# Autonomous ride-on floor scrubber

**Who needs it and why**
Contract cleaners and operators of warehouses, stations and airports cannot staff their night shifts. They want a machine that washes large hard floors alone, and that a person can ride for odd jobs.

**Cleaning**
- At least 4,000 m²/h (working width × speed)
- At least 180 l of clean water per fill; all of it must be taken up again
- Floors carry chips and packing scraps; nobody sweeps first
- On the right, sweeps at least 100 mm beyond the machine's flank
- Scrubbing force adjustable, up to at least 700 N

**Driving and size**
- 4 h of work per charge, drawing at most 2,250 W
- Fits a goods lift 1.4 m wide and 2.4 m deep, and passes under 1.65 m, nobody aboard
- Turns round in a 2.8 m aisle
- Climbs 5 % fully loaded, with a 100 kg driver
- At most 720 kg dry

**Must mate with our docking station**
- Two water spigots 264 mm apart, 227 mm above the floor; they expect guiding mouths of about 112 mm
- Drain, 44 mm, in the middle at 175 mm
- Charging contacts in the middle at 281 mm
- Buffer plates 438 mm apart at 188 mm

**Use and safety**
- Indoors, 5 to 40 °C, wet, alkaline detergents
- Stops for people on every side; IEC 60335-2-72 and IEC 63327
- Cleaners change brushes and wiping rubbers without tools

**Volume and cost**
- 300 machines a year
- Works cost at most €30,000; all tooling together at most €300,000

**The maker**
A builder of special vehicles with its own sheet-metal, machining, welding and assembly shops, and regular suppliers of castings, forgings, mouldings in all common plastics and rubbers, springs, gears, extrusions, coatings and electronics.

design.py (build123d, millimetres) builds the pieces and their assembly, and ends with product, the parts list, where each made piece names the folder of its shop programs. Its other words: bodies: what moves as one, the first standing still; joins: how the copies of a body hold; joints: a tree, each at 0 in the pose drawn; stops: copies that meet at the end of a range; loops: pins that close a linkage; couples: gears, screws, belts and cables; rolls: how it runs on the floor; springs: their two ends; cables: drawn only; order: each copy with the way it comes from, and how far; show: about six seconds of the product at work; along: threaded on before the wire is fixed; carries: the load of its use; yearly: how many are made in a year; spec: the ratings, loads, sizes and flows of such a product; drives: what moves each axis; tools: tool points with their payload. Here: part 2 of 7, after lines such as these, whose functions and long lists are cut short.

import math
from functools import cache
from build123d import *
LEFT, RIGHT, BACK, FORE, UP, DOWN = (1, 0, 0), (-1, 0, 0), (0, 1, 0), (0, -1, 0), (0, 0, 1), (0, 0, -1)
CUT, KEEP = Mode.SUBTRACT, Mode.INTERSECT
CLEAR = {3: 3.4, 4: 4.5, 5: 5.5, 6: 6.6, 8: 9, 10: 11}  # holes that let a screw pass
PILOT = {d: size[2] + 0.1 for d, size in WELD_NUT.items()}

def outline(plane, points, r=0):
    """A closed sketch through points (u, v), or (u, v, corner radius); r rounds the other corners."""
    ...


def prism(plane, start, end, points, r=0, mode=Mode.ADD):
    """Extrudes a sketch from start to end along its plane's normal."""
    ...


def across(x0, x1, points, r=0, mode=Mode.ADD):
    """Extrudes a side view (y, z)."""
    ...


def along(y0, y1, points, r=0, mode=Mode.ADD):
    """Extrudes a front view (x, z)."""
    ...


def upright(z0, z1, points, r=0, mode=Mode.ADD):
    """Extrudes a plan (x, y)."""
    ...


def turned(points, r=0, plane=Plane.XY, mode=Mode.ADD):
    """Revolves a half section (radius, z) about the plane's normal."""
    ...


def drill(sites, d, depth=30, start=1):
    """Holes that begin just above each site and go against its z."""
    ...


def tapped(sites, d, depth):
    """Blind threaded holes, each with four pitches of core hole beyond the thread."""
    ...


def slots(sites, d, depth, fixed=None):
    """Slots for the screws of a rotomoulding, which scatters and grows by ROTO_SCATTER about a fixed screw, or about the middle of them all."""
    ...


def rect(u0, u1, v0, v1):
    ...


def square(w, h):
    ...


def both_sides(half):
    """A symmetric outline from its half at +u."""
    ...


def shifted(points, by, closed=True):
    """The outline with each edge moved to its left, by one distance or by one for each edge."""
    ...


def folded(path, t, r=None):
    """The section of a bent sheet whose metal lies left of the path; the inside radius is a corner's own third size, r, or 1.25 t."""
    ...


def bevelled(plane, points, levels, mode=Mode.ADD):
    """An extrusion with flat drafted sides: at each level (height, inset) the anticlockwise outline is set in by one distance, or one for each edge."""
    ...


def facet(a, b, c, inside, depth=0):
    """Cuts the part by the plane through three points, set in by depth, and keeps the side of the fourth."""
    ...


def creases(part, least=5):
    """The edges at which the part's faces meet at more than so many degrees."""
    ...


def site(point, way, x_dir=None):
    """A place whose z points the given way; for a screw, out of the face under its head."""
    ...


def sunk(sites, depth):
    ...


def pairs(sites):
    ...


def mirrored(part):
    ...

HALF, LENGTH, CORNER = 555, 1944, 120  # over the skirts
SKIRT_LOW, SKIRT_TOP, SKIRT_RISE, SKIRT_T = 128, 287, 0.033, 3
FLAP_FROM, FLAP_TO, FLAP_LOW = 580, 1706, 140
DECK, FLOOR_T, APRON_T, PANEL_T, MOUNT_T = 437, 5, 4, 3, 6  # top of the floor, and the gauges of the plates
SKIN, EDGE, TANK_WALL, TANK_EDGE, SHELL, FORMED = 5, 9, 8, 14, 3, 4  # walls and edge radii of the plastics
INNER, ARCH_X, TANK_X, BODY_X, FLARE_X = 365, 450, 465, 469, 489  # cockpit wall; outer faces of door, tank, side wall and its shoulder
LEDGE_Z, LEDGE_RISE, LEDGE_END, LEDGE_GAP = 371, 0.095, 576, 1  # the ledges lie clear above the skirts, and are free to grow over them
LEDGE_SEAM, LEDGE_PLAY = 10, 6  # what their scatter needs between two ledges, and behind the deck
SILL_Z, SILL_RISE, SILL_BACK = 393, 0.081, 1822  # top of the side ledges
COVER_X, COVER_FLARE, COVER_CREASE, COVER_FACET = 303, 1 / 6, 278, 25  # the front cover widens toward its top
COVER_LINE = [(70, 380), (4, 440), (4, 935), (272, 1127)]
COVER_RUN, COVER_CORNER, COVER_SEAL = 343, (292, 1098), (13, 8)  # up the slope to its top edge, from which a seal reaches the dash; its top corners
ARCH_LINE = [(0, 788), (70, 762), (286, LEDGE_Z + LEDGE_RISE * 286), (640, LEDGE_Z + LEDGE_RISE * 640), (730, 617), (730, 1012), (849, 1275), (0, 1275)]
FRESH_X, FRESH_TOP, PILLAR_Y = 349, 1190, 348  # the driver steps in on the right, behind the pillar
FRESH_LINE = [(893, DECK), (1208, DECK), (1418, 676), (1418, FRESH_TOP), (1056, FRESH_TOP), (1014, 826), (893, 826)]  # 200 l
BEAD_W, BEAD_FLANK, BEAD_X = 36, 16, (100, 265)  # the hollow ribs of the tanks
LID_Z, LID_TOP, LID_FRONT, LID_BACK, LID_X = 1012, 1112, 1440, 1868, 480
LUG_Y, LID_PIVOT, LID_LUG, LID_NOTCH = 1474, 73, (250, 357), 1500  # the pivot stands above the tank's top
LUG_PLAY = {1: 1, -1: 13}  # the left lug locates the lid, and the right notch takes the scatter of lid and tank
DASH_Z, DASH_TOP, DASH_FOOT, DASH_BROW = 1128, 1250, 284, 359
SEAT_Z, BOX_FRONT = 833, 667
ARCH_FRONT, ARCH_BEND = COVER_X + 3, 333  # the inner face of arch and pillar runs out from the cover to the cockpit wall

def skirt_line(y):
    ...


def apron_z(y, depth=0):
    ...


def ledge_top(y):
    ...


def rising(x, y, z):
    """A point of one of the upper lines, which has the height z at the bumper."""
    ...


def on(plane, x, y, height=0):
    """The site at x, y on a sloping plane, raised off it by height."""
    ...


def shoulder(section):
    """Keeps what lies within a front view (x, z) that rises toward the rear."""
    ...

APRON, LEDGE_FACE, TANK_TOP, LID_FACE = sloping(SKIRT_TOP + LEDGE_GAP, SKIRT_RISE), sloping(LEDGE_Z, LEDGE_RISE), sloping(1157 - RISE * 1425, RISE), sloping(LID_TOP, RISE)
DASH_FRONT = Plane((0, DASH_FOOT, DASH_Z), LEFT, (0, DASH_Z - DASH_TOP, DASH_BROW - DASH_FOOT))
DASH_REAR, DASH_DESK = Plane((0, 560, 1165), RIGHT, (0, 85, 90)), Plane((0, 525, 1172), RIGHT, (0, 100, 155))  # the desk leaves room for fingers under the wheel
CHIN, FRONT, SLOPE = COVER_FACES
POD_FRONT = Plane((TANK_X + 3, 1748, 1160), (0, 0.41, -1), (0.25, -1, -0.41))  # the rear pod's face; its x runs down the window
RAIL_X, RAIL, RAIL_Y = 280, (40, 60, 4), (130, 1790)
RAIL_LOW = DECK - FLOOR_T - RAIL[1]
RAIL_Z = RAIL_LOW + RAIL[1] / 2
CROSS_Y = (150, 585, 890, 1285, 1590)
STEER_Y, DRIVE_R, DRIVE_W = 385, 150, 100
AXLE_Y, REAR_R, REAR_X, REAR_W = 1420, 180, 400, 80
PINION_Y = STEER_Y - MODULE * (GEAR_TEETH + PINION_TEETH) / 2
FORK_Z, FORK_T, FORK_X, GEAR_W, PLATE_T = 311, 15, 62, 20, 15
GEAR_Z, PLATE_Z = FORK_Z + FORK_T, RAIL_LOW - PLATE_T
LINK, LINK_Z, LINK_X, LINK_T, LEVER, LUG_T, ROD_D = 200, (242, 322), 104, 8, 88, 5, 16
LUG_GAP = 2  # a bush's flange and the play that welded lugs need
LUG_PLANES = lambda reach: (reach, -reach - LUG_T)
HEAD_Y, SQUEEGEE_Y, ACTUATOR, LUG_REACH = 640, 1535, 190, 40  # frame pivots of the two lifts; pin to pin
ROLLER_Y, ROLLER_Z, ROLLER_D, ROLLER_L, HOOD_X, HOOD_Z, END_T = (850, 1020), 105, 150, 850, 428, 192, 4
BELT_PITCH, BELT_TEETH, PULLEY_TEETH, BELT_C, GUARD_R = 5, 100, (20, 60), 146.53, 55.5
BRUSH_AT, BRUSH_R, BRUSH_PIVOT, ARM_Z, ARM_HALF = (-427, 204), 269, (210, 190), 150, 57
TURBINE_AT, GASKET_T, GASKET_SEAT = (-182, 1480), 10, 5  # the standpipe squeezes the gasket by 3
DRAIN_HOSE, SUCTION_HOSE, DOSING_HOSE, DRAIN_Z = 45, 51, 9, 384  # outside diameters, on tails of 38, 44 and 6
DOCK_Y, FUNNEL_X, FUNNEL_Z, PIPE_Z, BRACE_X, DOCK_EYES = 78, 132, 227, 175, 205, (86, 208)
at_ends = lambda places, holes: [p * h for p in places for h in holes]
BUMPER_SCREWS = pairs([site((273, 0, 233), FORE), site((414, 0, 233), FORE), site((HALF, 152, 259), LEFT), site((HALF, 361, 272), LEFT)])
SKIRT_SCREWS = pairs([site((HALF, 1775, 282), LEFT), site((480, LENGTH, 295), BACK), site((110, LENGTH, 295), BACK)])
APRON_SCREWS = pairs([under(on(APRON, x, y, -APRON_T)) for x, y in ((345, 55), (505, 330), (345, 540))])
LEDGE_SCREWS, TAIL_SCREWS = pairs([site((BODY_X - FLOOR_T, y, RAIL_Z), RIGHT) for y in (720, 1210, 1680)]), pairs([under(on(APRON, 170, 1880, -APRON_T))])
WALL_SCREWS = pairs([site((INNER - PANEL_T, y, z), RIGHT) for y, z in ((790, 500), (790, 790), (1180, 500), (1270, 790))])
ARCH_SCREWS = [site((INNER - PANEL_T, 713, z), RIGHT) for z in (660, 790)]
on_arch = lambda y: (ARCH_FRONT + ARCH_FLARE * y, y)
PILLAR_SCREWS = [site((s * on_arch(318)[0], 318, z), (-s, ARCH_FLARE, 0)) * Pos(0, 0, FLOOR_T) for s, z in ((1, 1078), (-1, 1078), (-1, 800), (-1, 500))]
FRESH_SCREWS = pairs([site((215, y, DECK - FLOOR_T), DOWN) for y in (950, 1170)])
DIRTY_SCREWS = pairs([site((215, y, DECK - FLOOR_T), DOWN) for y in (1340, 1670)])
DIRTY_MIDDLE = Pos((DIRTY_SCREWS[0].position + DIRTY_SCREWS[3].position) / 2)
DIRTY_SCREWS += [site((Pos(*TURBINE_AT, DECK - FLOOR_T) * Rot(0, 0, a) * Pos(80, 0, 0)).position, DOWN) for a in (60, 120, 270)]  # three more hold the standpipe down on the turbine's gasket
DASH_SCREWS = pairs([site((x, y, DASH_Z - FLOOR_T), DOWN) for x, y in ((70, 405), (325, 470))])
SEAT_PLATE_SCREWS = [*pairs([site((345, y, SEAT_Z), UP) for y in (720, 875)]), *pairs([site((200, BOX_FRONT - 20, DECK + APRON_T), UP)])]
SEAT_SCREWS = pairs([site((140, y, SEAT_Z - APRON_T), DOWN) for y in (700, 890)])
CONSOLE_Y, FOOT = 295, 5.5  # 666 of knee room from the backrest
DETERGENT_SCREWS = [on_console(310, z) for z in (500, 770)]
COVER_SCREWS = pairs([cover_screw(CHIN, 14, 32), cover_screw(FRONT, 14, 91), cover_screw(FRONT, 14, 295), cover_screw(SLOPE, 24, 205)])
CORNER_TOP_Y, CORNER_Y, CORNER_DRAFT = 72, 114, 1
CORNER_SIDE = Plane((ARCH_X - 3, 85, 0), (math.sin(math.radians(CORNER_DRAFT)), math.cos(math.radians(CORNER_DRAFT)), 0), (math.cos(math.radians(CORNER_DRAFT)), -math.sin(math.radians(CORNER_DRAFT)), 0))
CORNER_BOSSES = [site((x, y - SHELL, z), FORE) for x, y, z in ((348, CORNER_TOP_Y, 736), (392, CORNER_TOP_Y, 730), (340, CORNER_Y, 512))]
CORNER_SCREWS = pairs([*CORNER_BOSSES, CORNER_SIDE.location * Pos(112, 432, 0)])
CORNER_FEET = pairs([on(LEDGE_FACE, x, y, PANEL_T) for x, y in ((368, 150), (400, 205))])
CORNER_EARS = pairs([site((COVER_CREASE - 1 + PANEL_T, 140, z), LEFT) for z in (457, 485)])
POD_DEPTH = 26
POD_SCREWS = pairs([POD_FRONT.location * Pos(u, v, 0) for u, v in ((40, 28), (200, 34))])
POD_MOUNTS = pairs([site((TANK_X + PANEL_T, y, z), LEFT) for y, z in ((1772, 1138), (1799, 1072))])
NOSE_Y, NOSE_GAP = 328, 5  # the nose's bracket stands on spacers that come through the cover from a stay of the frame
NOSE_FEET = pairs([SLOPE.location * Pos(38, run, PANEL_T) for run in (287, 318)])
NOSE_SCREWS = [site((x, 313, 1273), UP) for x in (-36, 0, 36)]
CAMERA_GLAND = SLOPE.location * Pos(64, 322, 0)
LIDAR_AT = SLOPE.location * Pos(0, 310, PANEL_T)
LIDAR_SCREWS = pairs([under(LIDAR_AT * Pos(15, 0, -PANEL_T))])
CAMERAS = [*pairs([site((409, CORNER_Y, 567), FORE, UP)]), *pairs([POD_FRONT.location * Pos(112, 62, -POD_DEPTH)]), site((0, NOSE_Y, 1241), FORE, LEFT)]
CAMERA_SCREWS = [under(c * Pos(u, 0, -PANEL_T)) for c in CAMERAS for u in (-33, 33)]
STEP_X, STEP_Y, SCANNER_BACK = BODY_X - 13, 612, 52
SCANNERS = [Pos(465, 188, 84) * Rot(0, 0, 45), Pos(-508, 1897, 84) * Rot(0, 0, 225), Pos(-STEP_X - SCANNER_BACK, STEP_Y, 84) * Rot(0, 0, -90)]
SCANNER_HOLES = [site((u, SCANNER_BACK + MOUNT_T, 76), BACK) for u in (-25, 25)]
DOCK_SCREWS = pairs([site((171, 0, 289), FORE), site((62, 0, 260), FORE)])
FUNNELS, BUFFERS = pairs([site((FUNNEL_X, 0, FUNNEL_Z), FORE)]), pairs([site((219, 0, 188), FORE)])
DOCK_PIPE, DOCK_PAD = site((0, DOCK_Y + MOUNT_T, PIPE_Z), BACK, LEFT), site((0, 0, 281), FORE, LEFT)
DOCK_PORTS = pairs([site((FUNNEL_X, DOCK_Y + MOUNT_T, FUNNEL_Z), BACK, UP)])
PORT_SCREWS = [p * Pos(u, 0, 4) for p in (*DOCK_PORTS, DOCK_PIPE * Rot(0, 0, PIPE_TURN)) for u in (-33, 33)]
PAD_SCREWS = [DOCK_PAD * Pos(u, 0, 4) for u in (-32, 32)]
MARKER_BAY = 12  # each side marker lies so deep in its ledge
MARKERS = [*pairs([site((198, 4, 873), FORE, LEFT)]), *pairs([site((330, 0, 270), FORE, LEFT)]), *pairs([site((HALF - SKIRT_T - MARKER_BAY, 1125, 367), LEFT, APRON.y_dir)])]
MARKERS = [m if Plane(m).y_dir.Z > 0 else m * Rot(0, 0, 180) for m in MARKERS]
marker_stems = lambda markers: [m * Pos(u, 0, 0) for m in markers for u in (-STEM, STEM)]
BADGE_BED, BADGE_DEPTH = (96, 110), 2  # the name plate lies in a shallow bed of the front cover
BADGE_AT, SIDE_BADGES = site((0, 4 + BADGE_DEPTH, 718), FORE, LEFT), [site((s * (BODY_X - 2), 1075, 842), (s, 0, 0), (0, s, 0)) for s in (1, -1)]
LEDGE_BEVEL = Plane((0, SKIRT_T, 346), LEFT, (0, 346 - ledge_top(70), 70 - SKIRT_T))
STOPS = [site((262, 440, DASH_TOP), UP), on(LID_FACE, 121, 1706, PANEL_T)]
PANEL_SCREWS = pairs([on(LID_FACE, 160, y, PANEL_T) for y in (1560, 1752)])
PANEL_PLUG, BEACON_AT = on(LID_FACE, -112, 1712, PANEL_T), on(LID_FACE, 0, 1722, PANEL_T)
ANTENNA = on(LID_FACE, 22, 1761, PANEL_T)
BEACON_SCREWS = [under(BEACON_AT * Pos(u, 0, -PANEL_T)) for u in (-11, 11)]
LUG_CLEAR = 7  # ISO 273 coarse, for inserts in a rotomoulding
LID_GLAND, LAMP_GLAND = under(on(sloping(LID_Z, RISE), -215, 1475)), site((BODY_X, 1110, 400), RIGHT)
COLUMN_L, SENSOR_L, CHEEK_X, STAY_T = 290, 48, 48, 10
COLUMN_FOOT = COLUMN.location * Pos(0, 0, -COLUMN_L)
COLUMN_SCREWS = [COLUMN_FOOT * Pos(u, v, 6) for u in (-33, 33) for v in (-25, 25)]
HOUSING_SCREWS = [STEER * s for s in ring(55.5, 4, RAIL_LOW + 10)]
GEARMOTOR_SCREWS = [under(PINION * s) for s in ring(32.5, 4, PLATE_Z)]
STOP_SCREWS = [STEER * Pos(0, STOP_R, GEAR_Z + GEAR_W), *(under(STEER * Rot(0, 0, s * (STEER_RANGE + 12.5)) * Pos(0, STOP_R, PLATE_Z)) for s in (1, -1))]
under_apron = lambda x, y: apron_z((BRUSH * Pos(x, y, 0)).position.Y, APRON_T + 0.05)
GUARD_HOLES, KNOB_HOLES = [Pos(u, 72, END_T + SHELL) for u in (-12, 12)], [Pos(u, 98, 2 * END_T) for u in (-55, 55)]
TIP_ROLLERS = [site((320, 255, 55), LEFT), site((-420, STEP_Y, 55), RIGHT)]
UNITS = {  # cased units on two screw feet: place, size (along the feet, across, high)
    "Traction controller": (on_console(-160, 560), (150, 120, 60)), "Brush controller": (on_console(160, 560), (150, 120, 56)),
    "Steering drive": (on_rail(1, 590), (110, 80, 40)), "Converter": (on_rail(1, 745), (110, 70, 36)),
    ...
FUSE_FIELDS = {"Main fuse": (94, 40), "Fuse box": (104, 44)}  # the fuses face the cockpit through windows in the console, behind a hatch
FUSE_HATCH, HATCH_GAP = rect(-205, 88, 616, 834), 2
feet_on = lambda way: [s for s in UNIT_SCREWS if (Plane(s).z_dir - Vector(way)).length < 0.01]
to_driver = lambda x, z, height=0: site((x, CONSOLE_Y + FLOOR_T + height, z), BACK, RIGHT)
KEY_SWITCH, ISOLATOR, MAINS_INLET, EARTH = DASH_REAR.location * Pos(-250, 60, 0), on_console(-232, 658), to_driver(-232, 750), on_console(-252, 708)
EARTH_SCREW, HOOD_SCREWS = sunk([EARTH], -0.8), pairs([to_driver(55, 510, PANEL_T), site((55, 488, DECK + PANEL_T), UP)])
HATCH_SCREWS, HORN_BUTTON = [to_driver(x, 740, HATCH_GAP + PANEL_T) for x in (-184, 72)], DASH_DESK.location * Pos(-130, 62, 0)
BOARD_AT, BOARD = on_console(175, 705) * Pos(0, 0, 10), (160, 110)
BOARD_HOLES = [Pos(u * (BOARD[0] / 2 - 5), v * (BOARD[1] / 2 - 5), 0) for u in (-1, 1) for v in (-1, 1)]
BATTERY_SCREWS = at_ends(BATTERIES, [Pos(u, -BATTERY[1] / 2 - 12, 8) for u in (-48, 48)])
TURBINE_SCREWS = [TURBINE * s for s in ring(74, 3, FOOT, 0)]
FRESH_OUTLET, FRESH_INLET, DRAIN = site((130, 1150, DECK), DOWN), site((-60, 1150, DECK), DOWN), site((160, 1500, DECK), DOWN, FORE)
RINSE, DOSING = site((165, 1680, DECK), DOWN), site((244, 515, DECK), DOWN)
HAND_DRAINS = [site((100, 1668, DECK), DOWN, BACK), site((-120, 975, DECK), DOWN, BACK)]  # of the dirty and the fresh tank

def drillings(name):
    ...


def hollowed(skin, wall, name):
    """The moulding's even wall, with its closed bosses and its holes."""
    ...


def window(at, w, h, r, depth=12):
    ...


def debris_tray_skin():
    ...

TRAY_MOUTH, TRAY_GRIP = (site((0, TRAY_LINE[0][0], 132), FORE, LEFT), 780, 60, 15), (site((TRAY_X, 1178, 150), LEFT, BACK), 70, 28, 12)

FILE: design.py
def make_debris_tray():  # 9 l; it slides out to the left, under the open flap
    with BuildPart() as p:
        hollowed(debris_tray_skin(), SKIN, "Debris tray")
        window(*TRAY_MOUTH, 8)
        window(*TRAY_GRIP, 8)
    return p.part


@cache
def front_ledge_skin():
    x, y, inside = HALF - SKIRT_T, SKIRT_T, (400, 300, 330)
    with BuildPart() as p:
        across(-x, x, [(y, apron_z(y)), (700, apron_z(700)), (700, ledge_top(700)), (70, ledge_top(70)), (y, 346)])
        upright(200, 500, both_sides([(HALF - CORNER - 2, y), (x, CORNER + 2), (x, LEDGE_END), (308, LEDGE_END), (308, 122)]), mode=KEEP)
        for s in (1, -1):
            corner = (s * x, CORNER + 2, ledge_top(CORNER + 2) - 26)
            facet(corner, (s * x, 580, ledge_top(580) - 26), (s * 455, 580, ledge_top(580)), inside)
            facet((s * (HALF - CORNER - 2), y, 346), corner, (s * 390, 70, ledge_top(70)), inside)
        along(-10, 130, both_sides([(209, 260), (180, 314)]), mode=CUT)  # room for the dock face
        fillet(creases(p.part), EDGE)
    return p.part


def make_front_ledge():
    with BuildPart() as p:
        hollowed(front_ledge_skin(), SKIN, "Front ledge")
    return p.part


@cache
def side_ledge_skin():
    x, start, end = HALF - SKIRT_T, LEDGE_END + LEDGE_SEAM, LENGTH - SKIRT_T
    low = lambda y, up=0: apron_z(y) + up
    top = lambda y, down=0: SILL_Z + SILL_RISE * y - down
    with BuildPart() as p:
        across(130, x, [(start, low(start)), (end, low(end)), (end, low(end, 30)), (end - 50, top(end - 50)), (start, top(start))])
        upright(200, 600, [(BODY_X, 500), (600, 500), (600, 2000), (60, 2000), (60, SILL_BACK + LEDGE_PLAY), (BODY_X, SILL_BACK + LEDGE_PLAY)], mode=KEEP)
        facet((x, 600, top(600, 36)), (x, 1900, top(1900, 36)), (505, 600, top(600, 11)), (500, 1000, 380))
        facet((505, 600, top(600, 11)), (536, 1850, top(1850, 27)), (440, 1200, top(1200, -4)), (500, 1000, 380))
        facet((x, 620, 300), (x, 620, 450), (x - 16, start, 450), (500, 1000, 380))
        extrude(outline(Plane.XZ, [(505, low(0, -10)), (600, low(0, -10)), (600, low(0, 114))]), FLAP_TO + 14, dir=(0, 1, SKIRT_RISE), mode=CUT)  # the flap swings up into this
        bevelled(Plane(MARKERS[4]), [(-74, -30), (74, -30), (54, 17), (-54, 17)], [(0, 0), (2 * MARKER_BAY, -2 * MARKER_BAY)], CUT)
        fillet(creases(p.part), EDGE)
    return p.part


@cache
def make_left_ledge():
    with BuildPart() as p:
        hollowed(side_ledge_skin(), SKIN, "Left ledge")
    return p.part


def make_right_ledge():
    return mirrored(make_left_ledge())


@cache
def lid_skin():
    with BuildPart() as p:
        across(-500, 500, [(LID_FRONT, 1100), (LID_BACK, 1100), (LID_BACK, 1252), (1770, 1325), (1500, 1310), (LID_FRONT, 1250)])
        shoulder(both_sides([(LID_X, LID_Z), (LID_X, 1054), (420, LID_TOP)]))
        for s, play in LUG_PLAY.items():
            facet(rising(s * 420, 1722, LID_TOP), rising(s * 190, 1785, LID_TOP), rising(s * LID_X, 1830, LID_Z + 18), (0, 1650, 1230))
            upright(1100, 1400, rect(s * (LID_LUG[0] - play), s * (LID_LUG[1] + play), 1400, LID_NOTCH), mode=CUT)
        fillet(creases(p.part), EDGE)
    return p.part


LID_GRIP = (site((0, LID_FRONT, 1210), FORE, LEFT), 310, 46, 8)


def make_lid():
    with BuildPart() as p:
        hollowed(lid_skin(), SKIN, "Lid")
        window(*LID_GRIP, 8)
    return p.part


DASH_CORNER = [(302, DASH_FOOT, DASH_Z), (267, DASH_BROW, DASH_TOP), (INNER - 3, 372, DASH_Z)]


def dash_seams(sections=((-0.5, 0.8), (1, -0.5))):
    """A fine groove down each corner of the dash."""
    foot, brow, side = map(Vector, DASH_CORNER)
    face = Plane(foot, side - foot, (side - foot).cross(brow - foot))
    with BuildPart(mode=Mode.PRIVATE) as seam:
        bevelled(face, [(102.5, 22), (105.5, 22), (129.5, 134), (126.5, 134)], sections)
    return [seam.part, seam.part.mirror(Plane.YZ)]


@cache
def dash_skin(seams=True):
    x, inside = INNER - 3, (0, 420, 1180)
    with BuildPart() as p:
        across(-x, x, [(DASH_FOOT, DASH_Z), (740, DASH_Z), (740, 1176), (500, DASH_TOP), (DASH_BROW, DASH_TOP)])
        for s in (1, -1):
            facet(*((s * u, v, w) for u, v, w in DASH_CORNER), inside)
            facet((s * x, 400, 1156), (s * x, 700, 1156), (s * (x - 28), 400, DASH_TOP), inside)
        for left, slope in ((295, DASH_REAR), (205, DASH_DESK)):
            foot, head = (tuple(slope.from_local_coords((0, run, 0)))[1:] for run in (0, 250))
            across(-400, left, [(foot[0], 1100), (800, 1100), (800, head[1]), head, foot], mode=CUT)
        fillet(creases(p.part), EDGE)
        if seams:
            add(dash_seams(), mode=CUT)
    return p.part


DASH_HATCH = (site((190, 435, DASH_Z), DOWN, LEFT), 190, 70, 15)


def make_dash():
    with BuildPart() as p:
        hollowed(dash_skin(False), SKIN, "Dash")
        add(dash_seams([(-SKIN - 0.5, [0, -0.5, 16, -0.5]), (-SKIN + 0.3, [-3, -4, 12, -4])]))  # the wall follows the grooves
        add(dash_seams(), mode=CUT)
        window(*DASH_HATCH, 8)
    return p.part


# ---------------------------------------------------------------- formed and injection-moulded covers
def edge_plane(a, b, gap):
    """The plane through a side view's edge, facing to its right and moved that way by gap."""
    return Plane((0, *a), LEFT, (0, b[1] - a[1], a[0] - b[0])).offset(gap)


COVER_RIM, COVER_TOP = edge_plane(COVER_CORNER, COVER_LINE[0], 0), edge_plane(tuple(SLOPE.from_local_coords((0, COVER_RUN, 0)))[1:], COVER_CORNER, 0)


@cache
def cover_body(depth):
    """The front cover as a solid, set in by depth and running on behind its rim."""
    run = lambda a, b, k: (b[0] + (b[0] - a[0]) * k, b[1] + (b[1] - a[1]) * k)
    line = [run(COVER_LINE[1], COVER_LINE[0], 1.2), *COVER_LINE[1:3], run(COVER_LINE[2], COVER_LINE[3], 0.6), (520, 1242), (520, 308)][::-1]
    slope = math.tan(math.radians(COVER_FACET))
    crease = COVER_CREASE - depth * math.tan(math.radians(COVER_FACET / 2))
    with BuildPart() as p:
        bevelled(Plane.YZ, line, [(-crease - 130, depth + 130 * slope), (-crease, depth), (crease, depth), (crease + 130, depth + 130 * slope)])
        for s in (1, -1):
            facet((s * COVER_X, 0, 0), (s * COVER_X, 0, 900), (s * (COVER_X + 300 * COVER_FLARE), 300, 0), (0, 200, 700), depth)
        brow = [e for e in p.edges() if abs(e.center().X) < 1 and e.center().Y < 20]
        bends = [e for e in p.edges() if any(v.center().Y < 20 and (v.center() - w.center()).length < 0.01 for v in e.vertices() for b in brow for w in b.vertices()) and abs((e % 0.5).X) > 0.5]
        fillet(bends, 40 - depth)
        fillet([e for e in creases(p.part, 40) if 200 < abs(e.center().X) and e.center().Y < 400 and abs((e % 0.5).X) < 0.7 and e.bounding_box().min.Y < 260], EDGE - depth)
        bevelled(Plane(BADGE_AT), square(*BADGE_BED), [(-depth, 4 - depth / 4), (BADGE_DEPTH + 1 - depth, -2 - depth / 4)], CUT)
    return p.part


def make_front_cover():
    with BuildPart() as p:
        add(cover_body(0))
        add(cover_body(FORMED), mode=CUT)
        trimmed([COVER_RIM, COVER_TOP])
        for sites, d, depth in drillings("Front cover"):
            drill(sites, d, depth)
    return p.part


def make_cover_seal():  # the dash presses on it, and sheds its water over it onto the cover
    wide, thick = COVER_SEAL
    with BuildPart() as p:
        prism(SLOPE, -thick, 0, rect(-COVER_CREASE, COVER_CREASE, COVER_RUN - thick, COVER_RUN + wide))
        split(bisect_by=COVER_TOP, keep=Keep.BOTTOM)
    return p.part


def trimmed(planes):
    """Keeps what lies in front of the planes on which a shell's rim ends."""
    for plane in planes:
        split(bisect_by=plane)


CORNER_RIM = [edge_plane(*ARCH_LINE[0:2], 2), edge_plane(*ARCH_LINE[1:3], 2), LEDGE_FACE.offset(2), Plane((COVER_X + 3, 0, 0), UP, (1, -COVER_FLARE, 0))]


def corner_recess(depth):
    inside = (370, 50, 600)
    with BuildPart() as p:
        upright(380, 760, shifted([(280, 0), (460, 0), (460, 50), (392, 88), (280, 13)], -depth))
        facet((311, 25, 707), (424, 74, 692), (392, 88, 675), inside, -depth)
        facet((333, 35, 430), (415, 71, 505), (392, 88, 512), inside, -depth)
    return p.part


@cache
def corner_body(depth):
    side = CORNER_SIDE.from_local_coords((250, 0, 0))
    with BuildPart() as p:
        plan = shifted([(290, 15.7), (ARCH_X - 3, 85), (side.X, side.Y), (290, side.Y)], [depth, depth, -depth, -depth])
        upright(340 - depth, 800 + depth, [plan[0], (*plan[1], 14 - depth), *plan[2:]])
        facet((322, 30, 430), (ARCH_X, 86, 455), (343, 72, 372), (400, 200, 600), depth)
        add(corner_recess(depth), mode=CUT)
        for boss in CORNER_BOSSES:  # wells for the screws
            turned([(0, -depth), (5.5 + depth, -depth), (7 + depth, 80), (0, 80)], plane=Plane(boss), mode=CUT)
    return p.part


def camera_bay(gap=0):
    """The part of a corner cover that is a cap of its own, in front of the camera."""
    with BuildPart(mode=Mode.PRIVATE) as p:
        bevelled(Plane.XZ, rect(393.5, 460, 514, 621), [(-128 - 14 * gap, 0.6 - gap), (-60, -0.6 - gap)])  # the rear seam has room for the cap's gate mark
    return p.part


@cache
def make_left_corner():
    with BuildPart() as p:
        add(corner_body(0))
        add(corner_body(SHELL), mode=CUT)
        trimmed(CORNER_RIM)
        drill(CORNER_SCREWS[:4], 5.5, 5)
        add(camera_bay(0.05), mode=CUT)
    return p.part


def camera_window():
    return Solid.make_loft([outline(Plane.XZ.offset(-y), shifted(rect(398, 420, 522, 612), -grow), 10.5 + grow).outer_wire() for y, grow in ((60, -0.4), (95, 0.3))])


@cache
def make_left_camera_cap():
    with BuildPart() as p:
        add(corner_body(0))
        add(corner_body(SHELL), mode=CUT)
        add(camera_bay(), mode=KEEP)
        add(camera_window(), mode=CUT)
    return p.part


def make_right_camera_cap():
    return mirrored(make_left_camera_cap())


def make_right_corner():
    return mirrored(make_left_corner())


POD_RIM = [Plane.YZ.offset(TANK_X + PANEL_T)]


@cache
def pod_body(depth):
    x, inside = TANK_X + 3, (500, 1850, 1080)
    with BuildPart() as p:
        across(x - 20 - depth, 569 - depth, rect(1690, 2000, 840, 1240))
        split(bisect_by=POD_FRONT.offset(-depth), keep=Keep.BOTTOM)
        facet((x, 1748, 1163), (x, 1845, 1185), (569, 1808, 1160), inside, depth)
        facet((x, 1800, 897), (x, 1900, 897), (569, 1800, 985), inside, depth)
        facet((569, 1812, 1160), (569, 1860, 985), (x, 1846, 1180), inside, depth)
        fillet([e for e in p.edges() if e.center().X > x], 7 - depth)
    return p.part


@cache
def make_left_pod():
    with BuildPart() as p:
        add(pod_body(0))
        add(pod_body(SHELL), mode=CUT)
        trimmed(POD_RIM)
        add(pod_window(), mode=CUT)
        drill(POD_SCREWS[:2], 5.5, 5)
    return p.part


def pod_window():
    seat = Plane(CAMERAS[2]).offset(POD_DEPTH - SHELL - 1)
    return Solid.make_loft([Pos(0, -reach, 0) * outline(seat, square(108 + reach / 25, 32 + reach / 25), 15 + reach / 50).outer_wire() for reach in (0, 180)])


def make_right_pod():
    return mirrored(make_left_pod())


NOSE_RIM = [DASH_FRONT.offset(0.5), edge_plane((303, 1160), (214, 1131), 0)]


def nose_part(depth, visor):
    inside = (0, 295, 1170) if visor else (0, 325, 1230)
    with BuildPart() as p:
        if visor:
            across(-120, 120, shifted([(212, 1100), (378, 1100), (378, 1269.5), (214, 1153)], [-depth, -depth, depth, depth]))
        else:
            across(-120, 120, shifted([(296, 1120), (400, 1120), (400, 1273), (301, 1273)], [-depth, -depth, depth, depth]))
        for s in (1, -1):
            if visor:
                facet((s * 56, 213, 1131), (s * 55, 214, 1153), (s * 86, 262, 1147), inside, depth)
                facet((s * 86, 262, 1147), (s * 84, 262, 1187), (s * 88, 303, 1160), inside, depth)
                facet((s * 85, 287, 1196), (s * 85, 262, 1178), (s * 62, 300, 1216), inside, depth)
            else:
                facet((s * 60, 301, 1273), (s * 72, 370, 1273), (s * 72, 299, 1200), inside, depth)
        if visor and not depth:
            split(bisect_by=Plane((0, 214, 1153), LEFT, DASH_FRONT.z_dir).offset(-1.2), keep=Keep.BOTTOM)
    return p.part


@cache
def nose_body(depth):
    with BuildPart() as p:
        add([nose_part(depth, True), nose_part(depth, False)])
    return p.part


def nose_windows():
    """For the camera, and for the column to pass."""
    faces = outline(Plane.XZ.offset(-305), rect(-48, 48, 1224, 1254), 14), outline(Plane.XY.offset(1268), rect(-21, 21, 349, 420), 16)
    return [Solid.extrude(face, DASH_FRONT.z_dir * 14) for face in faces]


def make_nose():
    with BuildPart() as p:
        add(nose_body(0))
        add(nose_body(SHELL), mode=CUT)
        trimmed(NOSE_RIM)
        add(nose_windows(), mode=CUT)
        drill(NOSE_SCREWS, CLEAR[3], 5)
    return p.part


GUARD_RIM = [CHIN.offset(0), LEDGE_BEVEL.offset(0.5)]


@cache
def lamp_guard_body(depth):
    shape = [(-165, 325), (165, 325), (110, 424), (-110, 424)]
    with BuildPart() as p:
        bevelled(Plane.XZ, shape, [(-90 - depth, [-depth, depth - 14, depth - 4, depth - 14]), (-2 - depth, [-depth, depth, depth, depth])])
    return p.part


def lamp_window():
    return Solid.extrude(outline(Plane.XZ, both_sides([(116, 335), (86, 399)]), 4), Vector(BACK) * 8)


def make_lamp_guard():
    with BuildPart() as p:
        add(lamp_guard_body(0))
        add(lamp_guard_body(SHELL), mode=CUT)
        trimmed(GUARD_RIM)
        add(lamp_window(), mode=CUT)
    return p.part


DOCK_RIM = [Plane.XZ.offset(2 - DOCK_Y)]


@cache
def dock_body(depth):
    with BuildPart() as p:
        bevelled(Plane.XZ, [(-262, 162), (262, 162), (178, 308), (-178, 308)], [(-90 - depth, depth - 1.8), (-depth, depth)])
        for funnel in FUNNELS:
            turned([(0, 5), (58 + depth * 1.1, 5), (17 + depth * 1.1, -80), (17 + depth, -100), (0, -100)], plane=Plane(funnel), mode=CUT)
        turned([(0, 5), (68 + depth, 5), (64 + depth, -40 - depth), (0, -40 - depth)], plane=Plane.XZ.shift_origin((0, 0, PIPE_Z)), mode=CUT)
    return p.part


def pipe_notch():
    notch = outline(Plane.XZ.offset(-35), [(-25, 150), (25, 150), (25, PIPE_Z + 25, 24), (-25, PIPE_Z + 25, 24)])
    return Solid.extrude_taper(notch, Vector(BACK) * (DOCK_Y - 35), -4)


def make_dock_face():
    with BuildPart() as p:
        add(dock_body(0))
        add(dock_body(SHELL), mode=CUT)
        trimmed(DOCK_RIM)
        drill(DOCK_SCREWS + BUFFERS, 6.6, 5)
        drill(sunk(PAD_SCREWS, 4), 4.5, 5)
        drill([DOCK_PAD], 20, 5)
        add(pipe_notch(), mode=CUT)
    return p.part


BELT_RIM = [Plane.XY.offset(END_T)]


@cache
def belt_guard_body(depth):
    with BuildPart() as p:
        with BuildSketch(Plane.XY.offset(END_T - 4 - depth)):
            with Locations((0, BELT_C / 2)):
                SlotCenterToCenter(BELT_C, 2 * (GUARD_R - depth) + depth / 15, rotation=90)
        extrude(amount=35, taper=2)
        fillet(p.faces().sort_by(Axis.Z)[-1].edges(), 5 - depth)
        for hole in GUARD_HOLES:
            turned([(0, -depth), (6 + depth, -depth), (7 + depth, 35), (0, 35)], plane=Plane(hole), mode=CUT)
    return p.part


def make_belt_guard():
    with BuildPart() as p:
        add(belt_guard_body(0))
        add(belt_guard_body(SHELL), mode=CUT)
        trimmed(BELT_RIM)
        drill(GUARD_HOLES, CLEAR[4], 5)
    return p.part


# ---------------------------------------------------------------- the frame, welded and then coated
POST, POST_LOW, STUB_D = (50, 80, 4), 130, 32
FRAME_X, CROSS_L = RAIL_X + RAIL[0] / 2, 2 * RAIL_X - RAIL[0]
POST_L, STUB_HOLE = DECK - FLOOR_T - POST_LOW, site((POST[0] / 2, 0, REAR_R - POST_LOW), LEFT)
LOOM_D, LANES = 36, (80, 160, 228)
LOOM_HOLES = [site((RAIL[0] / 2, 0, CROSS_L / 2 + s * x), LEFT) for x in LANES for s in (1, -1)]
RISERS, DROPS, REAR_RISER = [(-35, 740), (-40, 842)], [(LANES[1], 240), (-LANES[1], 240), (215, STEER_Y)], -45
RAIL_HOLES = [site((RAIL[0] / 2, 0, s.position.Y - RAIL_Y[0]), LEFT) for s in LEDGE_SCREWS[:3]]  # a driver reaches the ledges' screws through these
GROMMETS = {  # where cables and hoses pass through steel or the front cover: (hole, wall) and sites
    (LOOM_D, RAIL[0]): [site((math.copysign(LANES[abs(k) - 1], k), y - RAIL[0] / 2, RAIL_Z), FORE)
                        for y, used in zip(CROSS_Y, ((1, 2, 3, -1, -2, -3), (1, 2, 3, -1, -2, -3), (1, 2, 3, -2, -3), (3, -1, -2), (3, -1))) for k in used],
    (LOOM_D, FLOOR_T): [*(site((x, y, DECK), UP) for x, y in RISERS), site((REAR_RISER, SILL_BACK, RAIL_Z), BACK), to_driver(190, 1075), to_driver(-105, 468), site((190, 435, DASH_Z - FLOOR_T), DOWN)],
    (16, FLOOR_T): [*sunk(pairs([LAMP_GLAND]), -FLOOR_T), to_driver(255, 860)], (40, PLATE_T): [site((x, y, PLATE_Z), DOWN) for x, y in DROPS],
    (30, PANEL_T): pairs([site((COVER_CREASE - 1, 150, 840), LEFT)]), (24, APRON_T): [site((0, 740, SEAT_Z - APRON_T), DOWN)],
    (22, MOUNT_T): sunk([DOCK_PAD], DOCK_Y), (60, APRON_T): [on(APRON, 0, 1874)], (54, FLOOR_T): pairs([site((BEAD_X[0], SILL_BACK, DRAIN_Z), BACK)]),
    (16, FORMED): [CAMERA_GLAND]}


def holes_at(points, z, d, depth=16):
    drill([Pos(x, y, z) for x, y in points], d, depth)


def box_tube(length, w, h, wall):
    upright(0, length, square(w, h), 1.5 * wall)
    upright(0, length, square(w - 2 * wall, h - 2 * wall), 0.5 * wall, CUT)


@cache
def make_rail():
    with BuildPart() as p:
        box_tube(RAIL_Y[1] - RAIL_Y[0], *RAIL)
        drill(RAIL_HOLES, 14, RAIL[0] + 1)
    return p.part


@cache
def make_cross_member():
    with BuildPart() as p:
        box_tube(CROSS_L, *RAIL)
        drill(LOOM_HOLES, LOOM_D, RAIL[0] + 1)
    return p.part


def make_step_beam():
    with BuildPart() as p:
        box_tube(STEP_X - FRAME_X, *RAIL)
    return p.part


@cache
def make_axle_post():
    with BuildPart() as p:
        box_tube(POST_L, *POST)
        drill([STUB_HOLE], STUB_D + 0.1, POST[0] + 1)
    return p.part


def make_steering_plate():
    with BuildPart() as p:
        upright(PLATE_Z, RAIL_LOW, rect(-FRAME_X, FRAME_X, 170, 500), 5)
        holes_at([(0, STEER_Y)], RAIL_LOW, 88.4)
        holes_at([(0, PINION_Y)], RAIL_LOW, 50.4)
        holes_at(DROPS, RAIL_LOW, 40)
        drill(HOUSING_SCREWS, 8, PLATE_T + 11)
        drill(GEARMOTOR_SCREWS, CLEAR[6], PLATE_T + 1)
        drill(STOP_SCREWS[1:], 10, PLATE_T + 1)
    return p.part


def make_deck():
    low, back = DECK - FLOOR_T, SILL_BACK - 14
    with BuildPart() as p:
        upright(low, DECK, both_sides([(FRAME_X, RAIL_Y[0]), (FRAME_X, CONSOLE_Y - 12), (on_arch(CONSOLE_Y)[0] - 2, CONSOLE_Y - 2), (INNER - 1, 345), (INNER - 1, 652), (STEP_X, 652), (STEP_X, back)]))
        upright(low, DECK, [(-FRAME_X, PILLAR_Y + 5), (-STEP_X + 70, PILLAR_Y + 5), (-STEP_X, PILLAR_Y + 75), (-STEP_X, 660), (-FRAME_X, 660)])  # the driver's step
        for side in ([(BODY_X, 366), (BODY_X, DECK), (440, DECK)], [(-440, DECK), (-BODY_X, DECK), (-BODY_X, 366)]):
            along(660, back - 4, folded(side, FLOOR_T))
        across(-450, 450, folded([(SILL_BACK, apron_z(SILL_BACK) + 0.05), (SILL_BACK, DECK), (1790, DECK)], FLOOR_T))
        holes_at([(0, PINION_Y)], DECK, 86)
        holes_at([(0, STEER_Y)], DECK, 136)
        holes_at([TURBINE_AT], DECK, 70)
        drill(GROMMETS[LOOM_D, FLOOR_T][:3], LOOM_D, 6)
        drill(GROMMETS[16, FLOOR_T][:2], 16, 6)
        drill(GROMMETS[54, FLOOR_T], 54, 6)
        drill([FRESH_OUTLET, FRESH_INLET], 36, 1, 6)
        drill([DOSING], 24, 1, 6)
        for (x, y, _), r, run in ((DRAIN.position, 29, 42), (RINSE.position, 18, 15), (HAND_DRAINS[0].position, 31, 66), (HAND_DRAINS[1].position, 31, 28)):  # the dirty tank lifts out rearward
            upright(low, DECK, rect(x - r, x + r, y - r, y + r + run), r, CUT)
        for sites, fixed in ((FRESH_SCREWS, None), (DIRTY_SCREWS, DIRTY_MIDDLE), (LEDGE_SCREWS[:3], LEDGE_SCREWS[1]), (LEDGE_SCREWS[3:], LEDGE_SCREWS[4])):
            slots(sites, 8, 6, fixed)
        drill(feet_on(UP) + feet_on(DOWN) + TURBINE_SCREWS, 4, 11)
        drill(HOOD_SCREWS[1::2], 5, 11)
        drill(BATTERY_SCREWS, PILOT[8], 14)
        drill(SEAT_PLATE_SCREWS[4:], PILOT[6], 10)
    return p.part


def make_console():
    y, top, flange = CONSOLE_Y, DASH_Z - 14, [(330, CONSOLE_Y), on_arch(CONSOLE_Y), on_arch(ARCH_BEND - 1)]
    with BuildPart() as p:
        along(y, y + FLOOR_T, rect(-345, 345, DECK, top))
        for side in (flange, [(-u, v) for u, v in flange[::-1]]):
            upright(DECK, top, folded(side, FLOOR_T))
        across(-340, 340, folded([(490, DASH_Z), (y, DASH_Z), (y, 1100)], FLOOR_T))
        across(-CHEEK_X - FLOOR_T, CHEEK_X + FLOOR_T, rect(y - 1, 366, 935, 1140), mode=CUT)  # the column's cheeks are welded in here
        for sites, fixed in ((PILLAR_SCREWS[:1], None), (PILLAR_SCREWS[1:], PILLAR_SCREWS[2]), (DASH_SCREWS, None), (DETERGENT_SCREWS, DETERGENT_SCREWS[0])):
            slots(sites, 8, 6, fixed)
        drill(GROMMETS[LOOM_D, FLOOR_T][3:], LOOM_D, 6)
        drill(GROMMETS[16, FLOOR_T][2:], 16, 6)
        drill([ISOLATOR], 22.3, 6)
        drill([MAINS_INLET], 30.3, 6)
        drill(feet_on(FORE), 4, 11)
        drill(HOOD_SCREWS[::2] + EARTH_SCREW, 5, 11)
        drill(at_ends([BOARD_AT], BOARD_HOLES), 3, 16)
        for name, (w, h) in FUSE_FIELDS.items():
            window(UNITS[name][0], w + 2, h + 2, 5)
        drill(HATCH_SCREWS, 6, 11)
    return p.part


def make_fuse_hatch():
    y = CONSOLE_Y + FLOOR_T + HATCH_GAP
    with BuildPart() as p:
        along(y, y + PANEL_T, FUSE_HATCH, 8)
        drill(HATCH_SCREWS, CLEAR[6], 4)
    return p.part

def make_hatch_gasket():
    y = CONSOLE_Y + FLOOR_T + HATCH_GAP
    with BuildPart() as p:
        along(y - 3, y, shifted(FUSE_HATCH, 2), 6)
        along(y - 3, y, shifted(FUSE_HATCH, 10), 2, CUT)
    return p.part


def make_steering_hood():
    """Keeps the driver's feet off the encoder."""
    y = CONSOLE_Y + FLOOR_T
    with BuildPart() as p:
        across(-75, 75, folded([(y, 524), (y, 488), (467, 478), (467, DECK), (502, DECK)], PANEL_T))
        drill(HOOD_SCREWS, CLEAR[5], 4)
    return p.part


@cache
def make_left_cover_rail():
    x, slope = COVER_CREASE - 4, math.radians(COVER_FACET)
    line = shifted(COVER_LINE, -20, closed=False)
    with BuildPart() as p:
        across(x, x + PANEL_T, [*line, (CONSOLE_Y, line[-1][1]), (CONSOLE_Y, DECK), (RAIL_Y[0] - 2, DECK), (RAIL_Y[0] - 2, line[0][1])])
        for face, screw in zip((CHIN, FRONT, FRONT, SLOPE), COVER_SCREWS):
            end, corner = face.to_local_coords((screw * Pos(8, 0, -FORMED)).position), 4 * math.tan(slope) - FORMED / math.cos(slope)
            prism(Plane(face.from_local_coords((0, end.Y, 0)), LEFT, -face.y_dir), -15, 15, folded([(end.X, end.Z), (x, corner), (x, -22)], PANEL_T))
        drill(COVER_SCREWS[:4] + CORNER_EARS[:2], PILOT[6], 8)
        drill(feet_on(RIGHT), 4, 10)
        drill(GROMMETS[30, PANEL_T][:1], 30, 4)
    return p.part


def make_right_cover_rail():
    return mirrored(make_left_cover_rail())


def make_column_bracket():
    with BuildPart() as p:
        prism(Plane(COLUMN_FOOT), -LINK_T, 0, square(2 * CHEEK_X, 90))
        drill([COLUMN_FOOT], 62, LINK_T + 1)
        drill(COLUMN_SCREWS, 6, LINK_T + 7)
    return p.part


@cache
def make_column_cheek():
    under_cover = lambda run: tuple(SLOPE.from_local_coords((0, run, -FORMED - 1.5)))[1:]
    with BuildPart() as p:
        across(0, FLOOR_T, [(280, 935), (CONSOLE_Y + 10, 935), (366, 1060, 10), (366, DASH_Z - 1), (286, DASH_Z - 1), under_cover(330), under_cover(279), (232, 1020, 10)])
    return p.part


def make_nose_stay():
    """Ties the lidar and the front camera to the frame."""
    with BuildPart() as p:
        prism(SLOPE.offset(-NOSE_GAP), -STAY_T, 0, rect(-CHEEK_X, CHEEK_X, 279, 330))
        prism(SLOPE.offset(-NOSE_GAP), -STAY_T, 0, rect(-22, 22, 298, 340), 6, CUT)
        drill(sunk(NOSE_FEET, PANEL_T + NOSE_GAP), 5, STAY_T + 1)
    return p.part


@cache
def make_left_side_plate(arch=True):
    top = SEAT_Z - APRON_T
    with BuildPart() as p:
        across(INNER - PANEL_T, INNER, [(670, DECK), (1200, DECK), (1300, 560), (1300, top - 11, 10), (670, top - 11)])
        along(700, FRESH_LINE[0][0] - 4, folded([(INNER, 800), (INNER, top), (325, top)], PANEL_T))
        across(300, 400, rect(850, 1130, 520, 750), 30, CUT)
        slots(WALL_SCREWS[:4], 8, 4)
        slots(ARCH_SCREWS * arch, 8, 4, PILLAR_SCREWS[0])
        drill(SEAT_PLATE_SCREWS[:2], PILOT[6], 8)
    return p.part


def make_right_side_plate():
    return mirrored(make_left_side_plate(False))


def make_seat_plate():
    y = BOX_FRONT + PANEL_T
    with BuildPart() as p:
        across(7 - INNER, INNER - 7, folded([(BOX_FRONT - 35, DECK), (y, DECK), (y, SEAT_Z - APRON_T), (1000, SEAT_Z - APRON_T)], APRON_T))
        drill(SEAT_PLATE_SCREWS, CLEAR[6], 5)
        drill(SEAT_SCREWS, CLEAR[8], 5)
        drill(GROMMETS[24, APRON_T], 24, 5)
    return p.part


APRON_X = HALF - SKIRT_T


def apron_side(y0, y1, depth, s=1):
    """The flange that an apron turns down behind the skirt."""
    path = [(APRON_X, -depth), (APRON_X, 0), (520, 0)]
    prism(Plane(APRON.origin, LEFT, -APRON.y_dir), -y1, -y0, folded(path if s > 0 else [(-u, v) for u, v in path[::-1]], APRON_T))


@cache
def make_left_apron():
    with BuildPart() as p:
        prism(APRON, -APRON_T, 0, [(215, 16), (440, 16), (535, 111), (535, LEDGE_END - 4), (FRAME_X, LEDGE_END - 4), (FRAME_X, 122), (215, 122)])
        for screw in BUMPER_SCREWS[:2]:
            across(screw.position.X - 16, screw.position.X + 16, folded([(30, apron_z(30)), (SKIRT_T, apron_z(SKIRT_T)), (SKIRT_T, 218)], APRON_T))
        apron_side(135, LEDGE_END - 4, 54)
        prism(Plane(APRON.origin, APRON.y_dir, LEFT), APRON_X - APRON_T, APRON_X, rect(560, FLAP_FROM + 24, -54, -29))  # the flap rests on this ear
        drill(BUMPER_SCREWS[:4], PILOT[6], 8)
        slots(APRON_SCREWS[:3], 8, 5, on(APRON, 0, LEDGE_END / 2))
    return p.part


def make_right_apron():
    return mirrored(make_left_apron())


@cache
def make_apron_hanger():
    with BuildPart() as p:
        across(0, APRON_T, [(140, apron_z(140)), (560, apron_z(560)), (560, 420, 5), (140, 420, 5)])
    return p.part


def make_rear_apron():
    y = LENGTH - SKIRT_T
    with BuildPart() as p:
        prism(APRON, -APRON_T, 0, both_sides([(535, SILL_BACK - 80), (535, y - 16)]))
        across(-520, 520, folded([(y, 280), (y, apron_z(y)), (1900, apron_z(1900))], APRON_T))
        for s in (1, -1):
            apron_side(SILL_BACK - 76, 1810, 81, s)
        drill(GROMMETS[60, APRON_T], 60, 5)
        drill(SKIRT_SCREWS, PILOT[6], 8)
        for tail, fixed in zip(TAIL_SCREWS, LEDGE_SCREWS[1::3]):
            slots([tail], 8, 5, fixed)
    return p.part


def make_dock_plate():
    shelf = apron_z(DOCK_Y, APRON_T + 0.05)
    with BuildPart() as p:
        along(DOCK_Y, DOCK_Y + MOUNT_T, both_sides([(60, 140, 10), (90, 165), (255, 165, 10), (255, shelf), (192, shelf), (182, 300, 4)]))
        for x in DOCK_EYES:  # lashing eyes
            along(DOCK_Y, DOCK_Y + MOUNT_T, [(x - 25, 110, 25), (x + 25, 110, 25), (x + 25, 175), (x - 25, 175)])
            drill([site((x, DOCK_Y, 135), FORE)], 34, MOUNT_T + 1)
        drill(DOCK_PORTS, 31, 7)
        drill([DOCK_PIPE], 45, 7)
        drill(PORT_SCREWS, 5, 11)
        drill(sunk(DOCK_SCREWS + BUFFERS, DOCK_Y), 6, 7)
        drill(GROMMETS[22, MOUNT_T], 22, 7)
    return p.part


@cache
def make_dock_brace():
    """Takes a buffer's push under the front ledge to the first cross member and the steering plate."""
    back, front, rear = DOCK_Y + MOUNT_T, CROSS_Y[0] - RAIL[0] / 2, CROSS_Y[0] + RAIL[0] / 2
    with BuildPart() as p:
        across(0, LINK_T, [(back, 205), (145, 205, 30), (212, 300, 30), (212, PLATE_Z), (rear, PLATE_Z), (rear, RAIL_LOW), (front, RAIL_LOW), (front, 280, 6), (back, 280)])
    return p.part


def scanner_top(k, u):
    """How high the apron lies over a scanner's back."""
    return apron_z((SCANNERS[k] * Pos(u, SCANNER_BACK + MOUNT_T * (k == 1), 0)).position.Y, APRON_T + 0.05) - SCANNERS[k].position.Z


def scanner_bracket(k, reach, r):
    """It hangs from an apron, and its foot guards the scanner from below."""
    back, half = SCANNER_BACK + MOUNT_T, min(reach, 50)
    with BuildPart() as p:
        across(-half, half, folded([(-reach, -8), (back, -8), (back, 290)], MOUNT_T))
        upright(-10, 300, both_sides([(half, -reach, r), (half, 30), (40, 40), (40, 70)]), mode=KEEP)
        along(-60, 70, [(-60, -20), (60, -20), (60, scanner_top(k, 60)), (-60, scanner_top(k, -60))], mode=KEEP)
        drill(SCANNER_HOLES, CLEAR[5], 7)
    return p.part


def make_scanner_bracket():
    return scanner_bracket(0, 53, 28)


def make_rear_scanner_bracket():  # it stays inside the skirt's corner, and outside the squeegee's swing
    return scanner_bracket(1, 45, 44)


def make_scanner_hanger():
    with BuildPart() as p:
        along(SCANNER_BACK, SCANNER_BACK + MOUNT_T, both_sides([(33, 60, 5), (33, RAIL_LOW - SCANNERS[2].position.Z)]))
        drill(SCANNER_HOLES, CLEAR[5], 7)
    return p.part


def make_tip_lug():
    x, y, z = TIP_ROLLERS[0].position
    with BuildPart() as p:
        across(x - LINK_T, x, [(y - 50, apron_z(y - 50, APRON_T + 0.05)), (y - 20, z - 20, 18), (y + 20, z - 20, 18), (y + 50, apron_z(y + 50, APRON_T + 0.05))])
        drill(TIP_ROLLERS[:1], 8, 9)
    return p.part


def make_tip_post():
    """It hangs from the step beam, in the blind sector of the scanner there."""
    x, y, z = TIP_ROLLERS[1].position
    with BuildPart() as p:
        upright(z - 17, RAIL_LOW, rect(x, x + 25, y - 12.5, y + 12.5))
        tapped(TIP_ROLLERS[1:], 8, 14)
    return p.part


def pivot_holes(y, heights):
    drill([site((LUG_T, y, z), LEFT) for z in heights], ROD_D + 0.25, LUG_T + 1)


@cache
def make_link_hanger():
    back = CROSS_Y[1] + RAIL[0] / 2 - HEAD_Y
    with BuildPart() as p:
        across(0, LUG_T, [(-72, RAIL_LOW), (-72, 340), (-20, LINK_Z[0] - 20, 15), (22, LINK_Z[0] - 20, 15), (22, 340), (-10, 420, 5), (back, 420), (back, RAIL_LOW)])
        pivot_holes(0, LINK_Z)
    return p.part


def brush_hanger(x, front, top):
    """A plate beside the side brush's arm; top gives the height of what it is welded to."""
    y, z = BRUSH_PIVOT
    with BuildPart() as p:
        across(0, LUG_T, [(y - 20, z - 20, 15), (y + 20, z - 20, 15), (y + 20, top(x + LUG_T, y + 20)), (front, top(x + LUG_T, front))])
        pivot_holes(y, [z])
    return p.part


def make_brush_hanger():
    return brush_hanger(LUG_PLANES(ARM_HALF + LUG_GAP)[1], 150, under_apron)


def make_brush_post():
    return brush_hanger(LUG_PLANES(ARM_HALF + LUG_GAP)[0], 140, lambda x, y: PLATE_Z)


@cache
def make_actuator_lug():
    with BuildPart() as p:
        across(-LINK_T / 2, LINK_T / 2, [(-13, -13, 12), (13, -13, 12), (15, LUG_REACH), (-15, LUG_REACH)])
        drill([site((LINK_T / 2, 0, 0), LEFT)], 10.2, 9)
    return p.part


# ---------------------------------------------------------------- skirts
def below_skirt_line():
    across(-600, 600, [(-10, 100), (2000, 100), (2000, skirt_line(2000)), (-10, skirt_line(-10))], mode=KEEP)


@cache
def make_left_bumper():
    with BuildPart() as p:
        upright(SKIRT_LOW, 400, folded([(180, 0), (HALF - CORNER, 0), (HALF, CORNER), (HALF, LEDGE_END - 2)], SKIRT_T))
        below_skirt_line()
        along(-1, 10, [(170, 100), (299, 100), (186, 300), (170, 300)], mode=CUT)
        drill(BUMPER_SCREWS[:4], CLEAR[6], 4)
        drill(marker_stems(MARKERS[2:3]), 9, 4)
    return p.part


def make_right_bumper():
    return mirrored(make_left_bumper())


def make_rear_skirt():
    with BuildPart() as p:
        upright(SKIRT_LOW, 400, folded(both_sides([(HALF, FLAP_TO + 7), (HALF, LENGTH)]), SKIRT_T))
        below_skirt_line()
        drill(SKIRT_SCREWS, CLEAR[6], 4)
    return p.part


@cache
def make_left_flap():
    with BuildPart() as p:
        prism(Plane(APRON.origin, LEFT, -APRON.y_dir), -1800, -500, folded([(532, 0), (APRON_X, 0), (APRON_X, -250)], SKIRT_T))
        across(500, 600, [(FLAP_FROM, FLAP_LOW, 3), (FLAP_TO, FLAP_LOW, 3), (FLAP_TO, 400), (FLAP_FROM, 400)], mode=KEEP)
    return p.part


def make_right_flap():
    return mirrored(make_left_flap())


# ---------------------------------------------------------------- brackets under the sensor covers
@cache
def make_left_corner_bracket():
    foot = lambda y: (y, ledge_top(y))
    edge = (CORNER_SIDE.location * Pos(112, 0, -SHELL - 0.12)).position
    with BuildPart() as p:
        across(332, 426, folded([foot(222), foot(CORNER_Y), (CORNER_Y, 664), (CORNER_TOP_Y, 712), (CORNER_TOP_Y, 747)][::-1], PANEL_T))
        along(60, 130, [(430, 618), (430, 760), (402, 760), (402, 646)], mode=CUT)
        prism(Plane(on(LEDGE_FACE, edge.X, edge.Y) * Rot(0, 0, -CORNER_DRAFT) * Rot(90, 0, 0)), -14, 14, folded([(-30, 0), (0, 0), (0, 54)], PANEL_T))
        upright(445, 497, folded([(COVER_CREASE - 1, 153), (COVER_CREASE - 1, CORNER_Y), (340, CORNER_Y)], PANEL_T))  # this ear ties the camera to the frame
        drill(CORNER_SCREWS[:4], PILOT[5], 7)
        slots(CORNER_FEET[:2], 6, 4, CORNER_FEET[0])
        drill(CORNER_EARS[:2], CLEAR[6], 4)
        drill(CAMERA_SCREWS[:2], CLEAR[3], 4)
        drill(CAMERAS[:1], 12.5, 4)
    return p.part


def make_right_corner_bracket():
    return mirrored(make_left_corner_bracket())


@cache
def make_left_pod_bracket():
    v, w = POD_FRONT.y_dir.X, POD_FRONT.z_dir.X
    corner = (POD_DEPTH * w / v, -POD_DEPTH)
    with BuildPart() as p:
        prism(Plane(POD_FRONT.origin, POD_FRONT.y_dir, POD_FRONT.x_dir), 18, 215, folded([(78, -POD_DEPTH), corner, (corner[0] - 24 * w, -POD_DEPTH + 24 * v)], PANEL_T))
        for corner_cut in ([(10, 40), (18, 40), (56, 78), (56, 90), (10, 90)], [(225, 46), (215, 46), (170, 78), (170, 90), (225, 90)]):
            prism(POD_FRONT, -32, -20, corner_cut, mode=CUT)
        drill(POD_MOUNTS[:2], LUG_CLEAR, 4)
        drill(sunk(POD_SCREWS[:2], POD_DEPTH), PILOT[5], 4)
        drill(CAMERA_SCREWS[4:6], CLEAR[3], 4)
        drill(CAMERAS[2:3], 12.5, 4)
    return p.part


def make_right_pod_bracket():
    return mirrored(make_left_pod_bracket())


def make_nose_bracket():
    tip = SLOPE.from_local_coords((0, 274, 0))
    face = DASH_FRONT.offset(1)  # clear of the dash
    knee, shoulder = Axis(tip, SLOPE.y_dir).intersect(face), Axis(face.origin, face.y_dir).intersect(Plane.XZ.offset(-NOSE_Y - PANEL_T))
    back, top = NOSE_Y + PANEL_T, NOSE_SCREWS[0].position.Z - SHELL
    with BuildPart() as p:
        across(-52, 52, folded([(tip.Y, tip.Z), (knee.Y, knee.Z), (back, shoulder.Z), (back, top), (305, top)], PANEL_T))
        prism(DASH_FRONT, -5, 8, rect(-22, 22, 48, 100), mode=CUT)  # the column passes here
        along(320, 340, rect(-22, 22, 1200, 1227), mode=CUT)
        drill(NOSE_FEET, CLEAR[5], 4)
        drill(LIDAR_SCREWS + CAMERA_SCREWS[8:], CLEAR[3], 4)
        drill([LIDAR_AT, CAMERAS[4]], 12.5, 4)
        drill(NOSE_SCREWS, 3, 7)
    return p.part


def make_service_panel():
    with BuildPart() as p:
        prism(Plane(on(LID_FACE, 0, 1660)), 0, PANEL_T, square(350, 236), 15)
        slots(PANEL_SCREWS, 5, 4)
        drill(STOPS[1:], 22.5, 4)
        drill([PANEL_PLUG, ANTENNA], 16, 4)
        drill([BEACON_AT], 9, 4)
        drill(BEACON_SCREWS, CLEAR[4], 4)
    return p.part


LUG_SECTION = [(-26, 0), (20, 0), (20, 92), (-26, 103)]
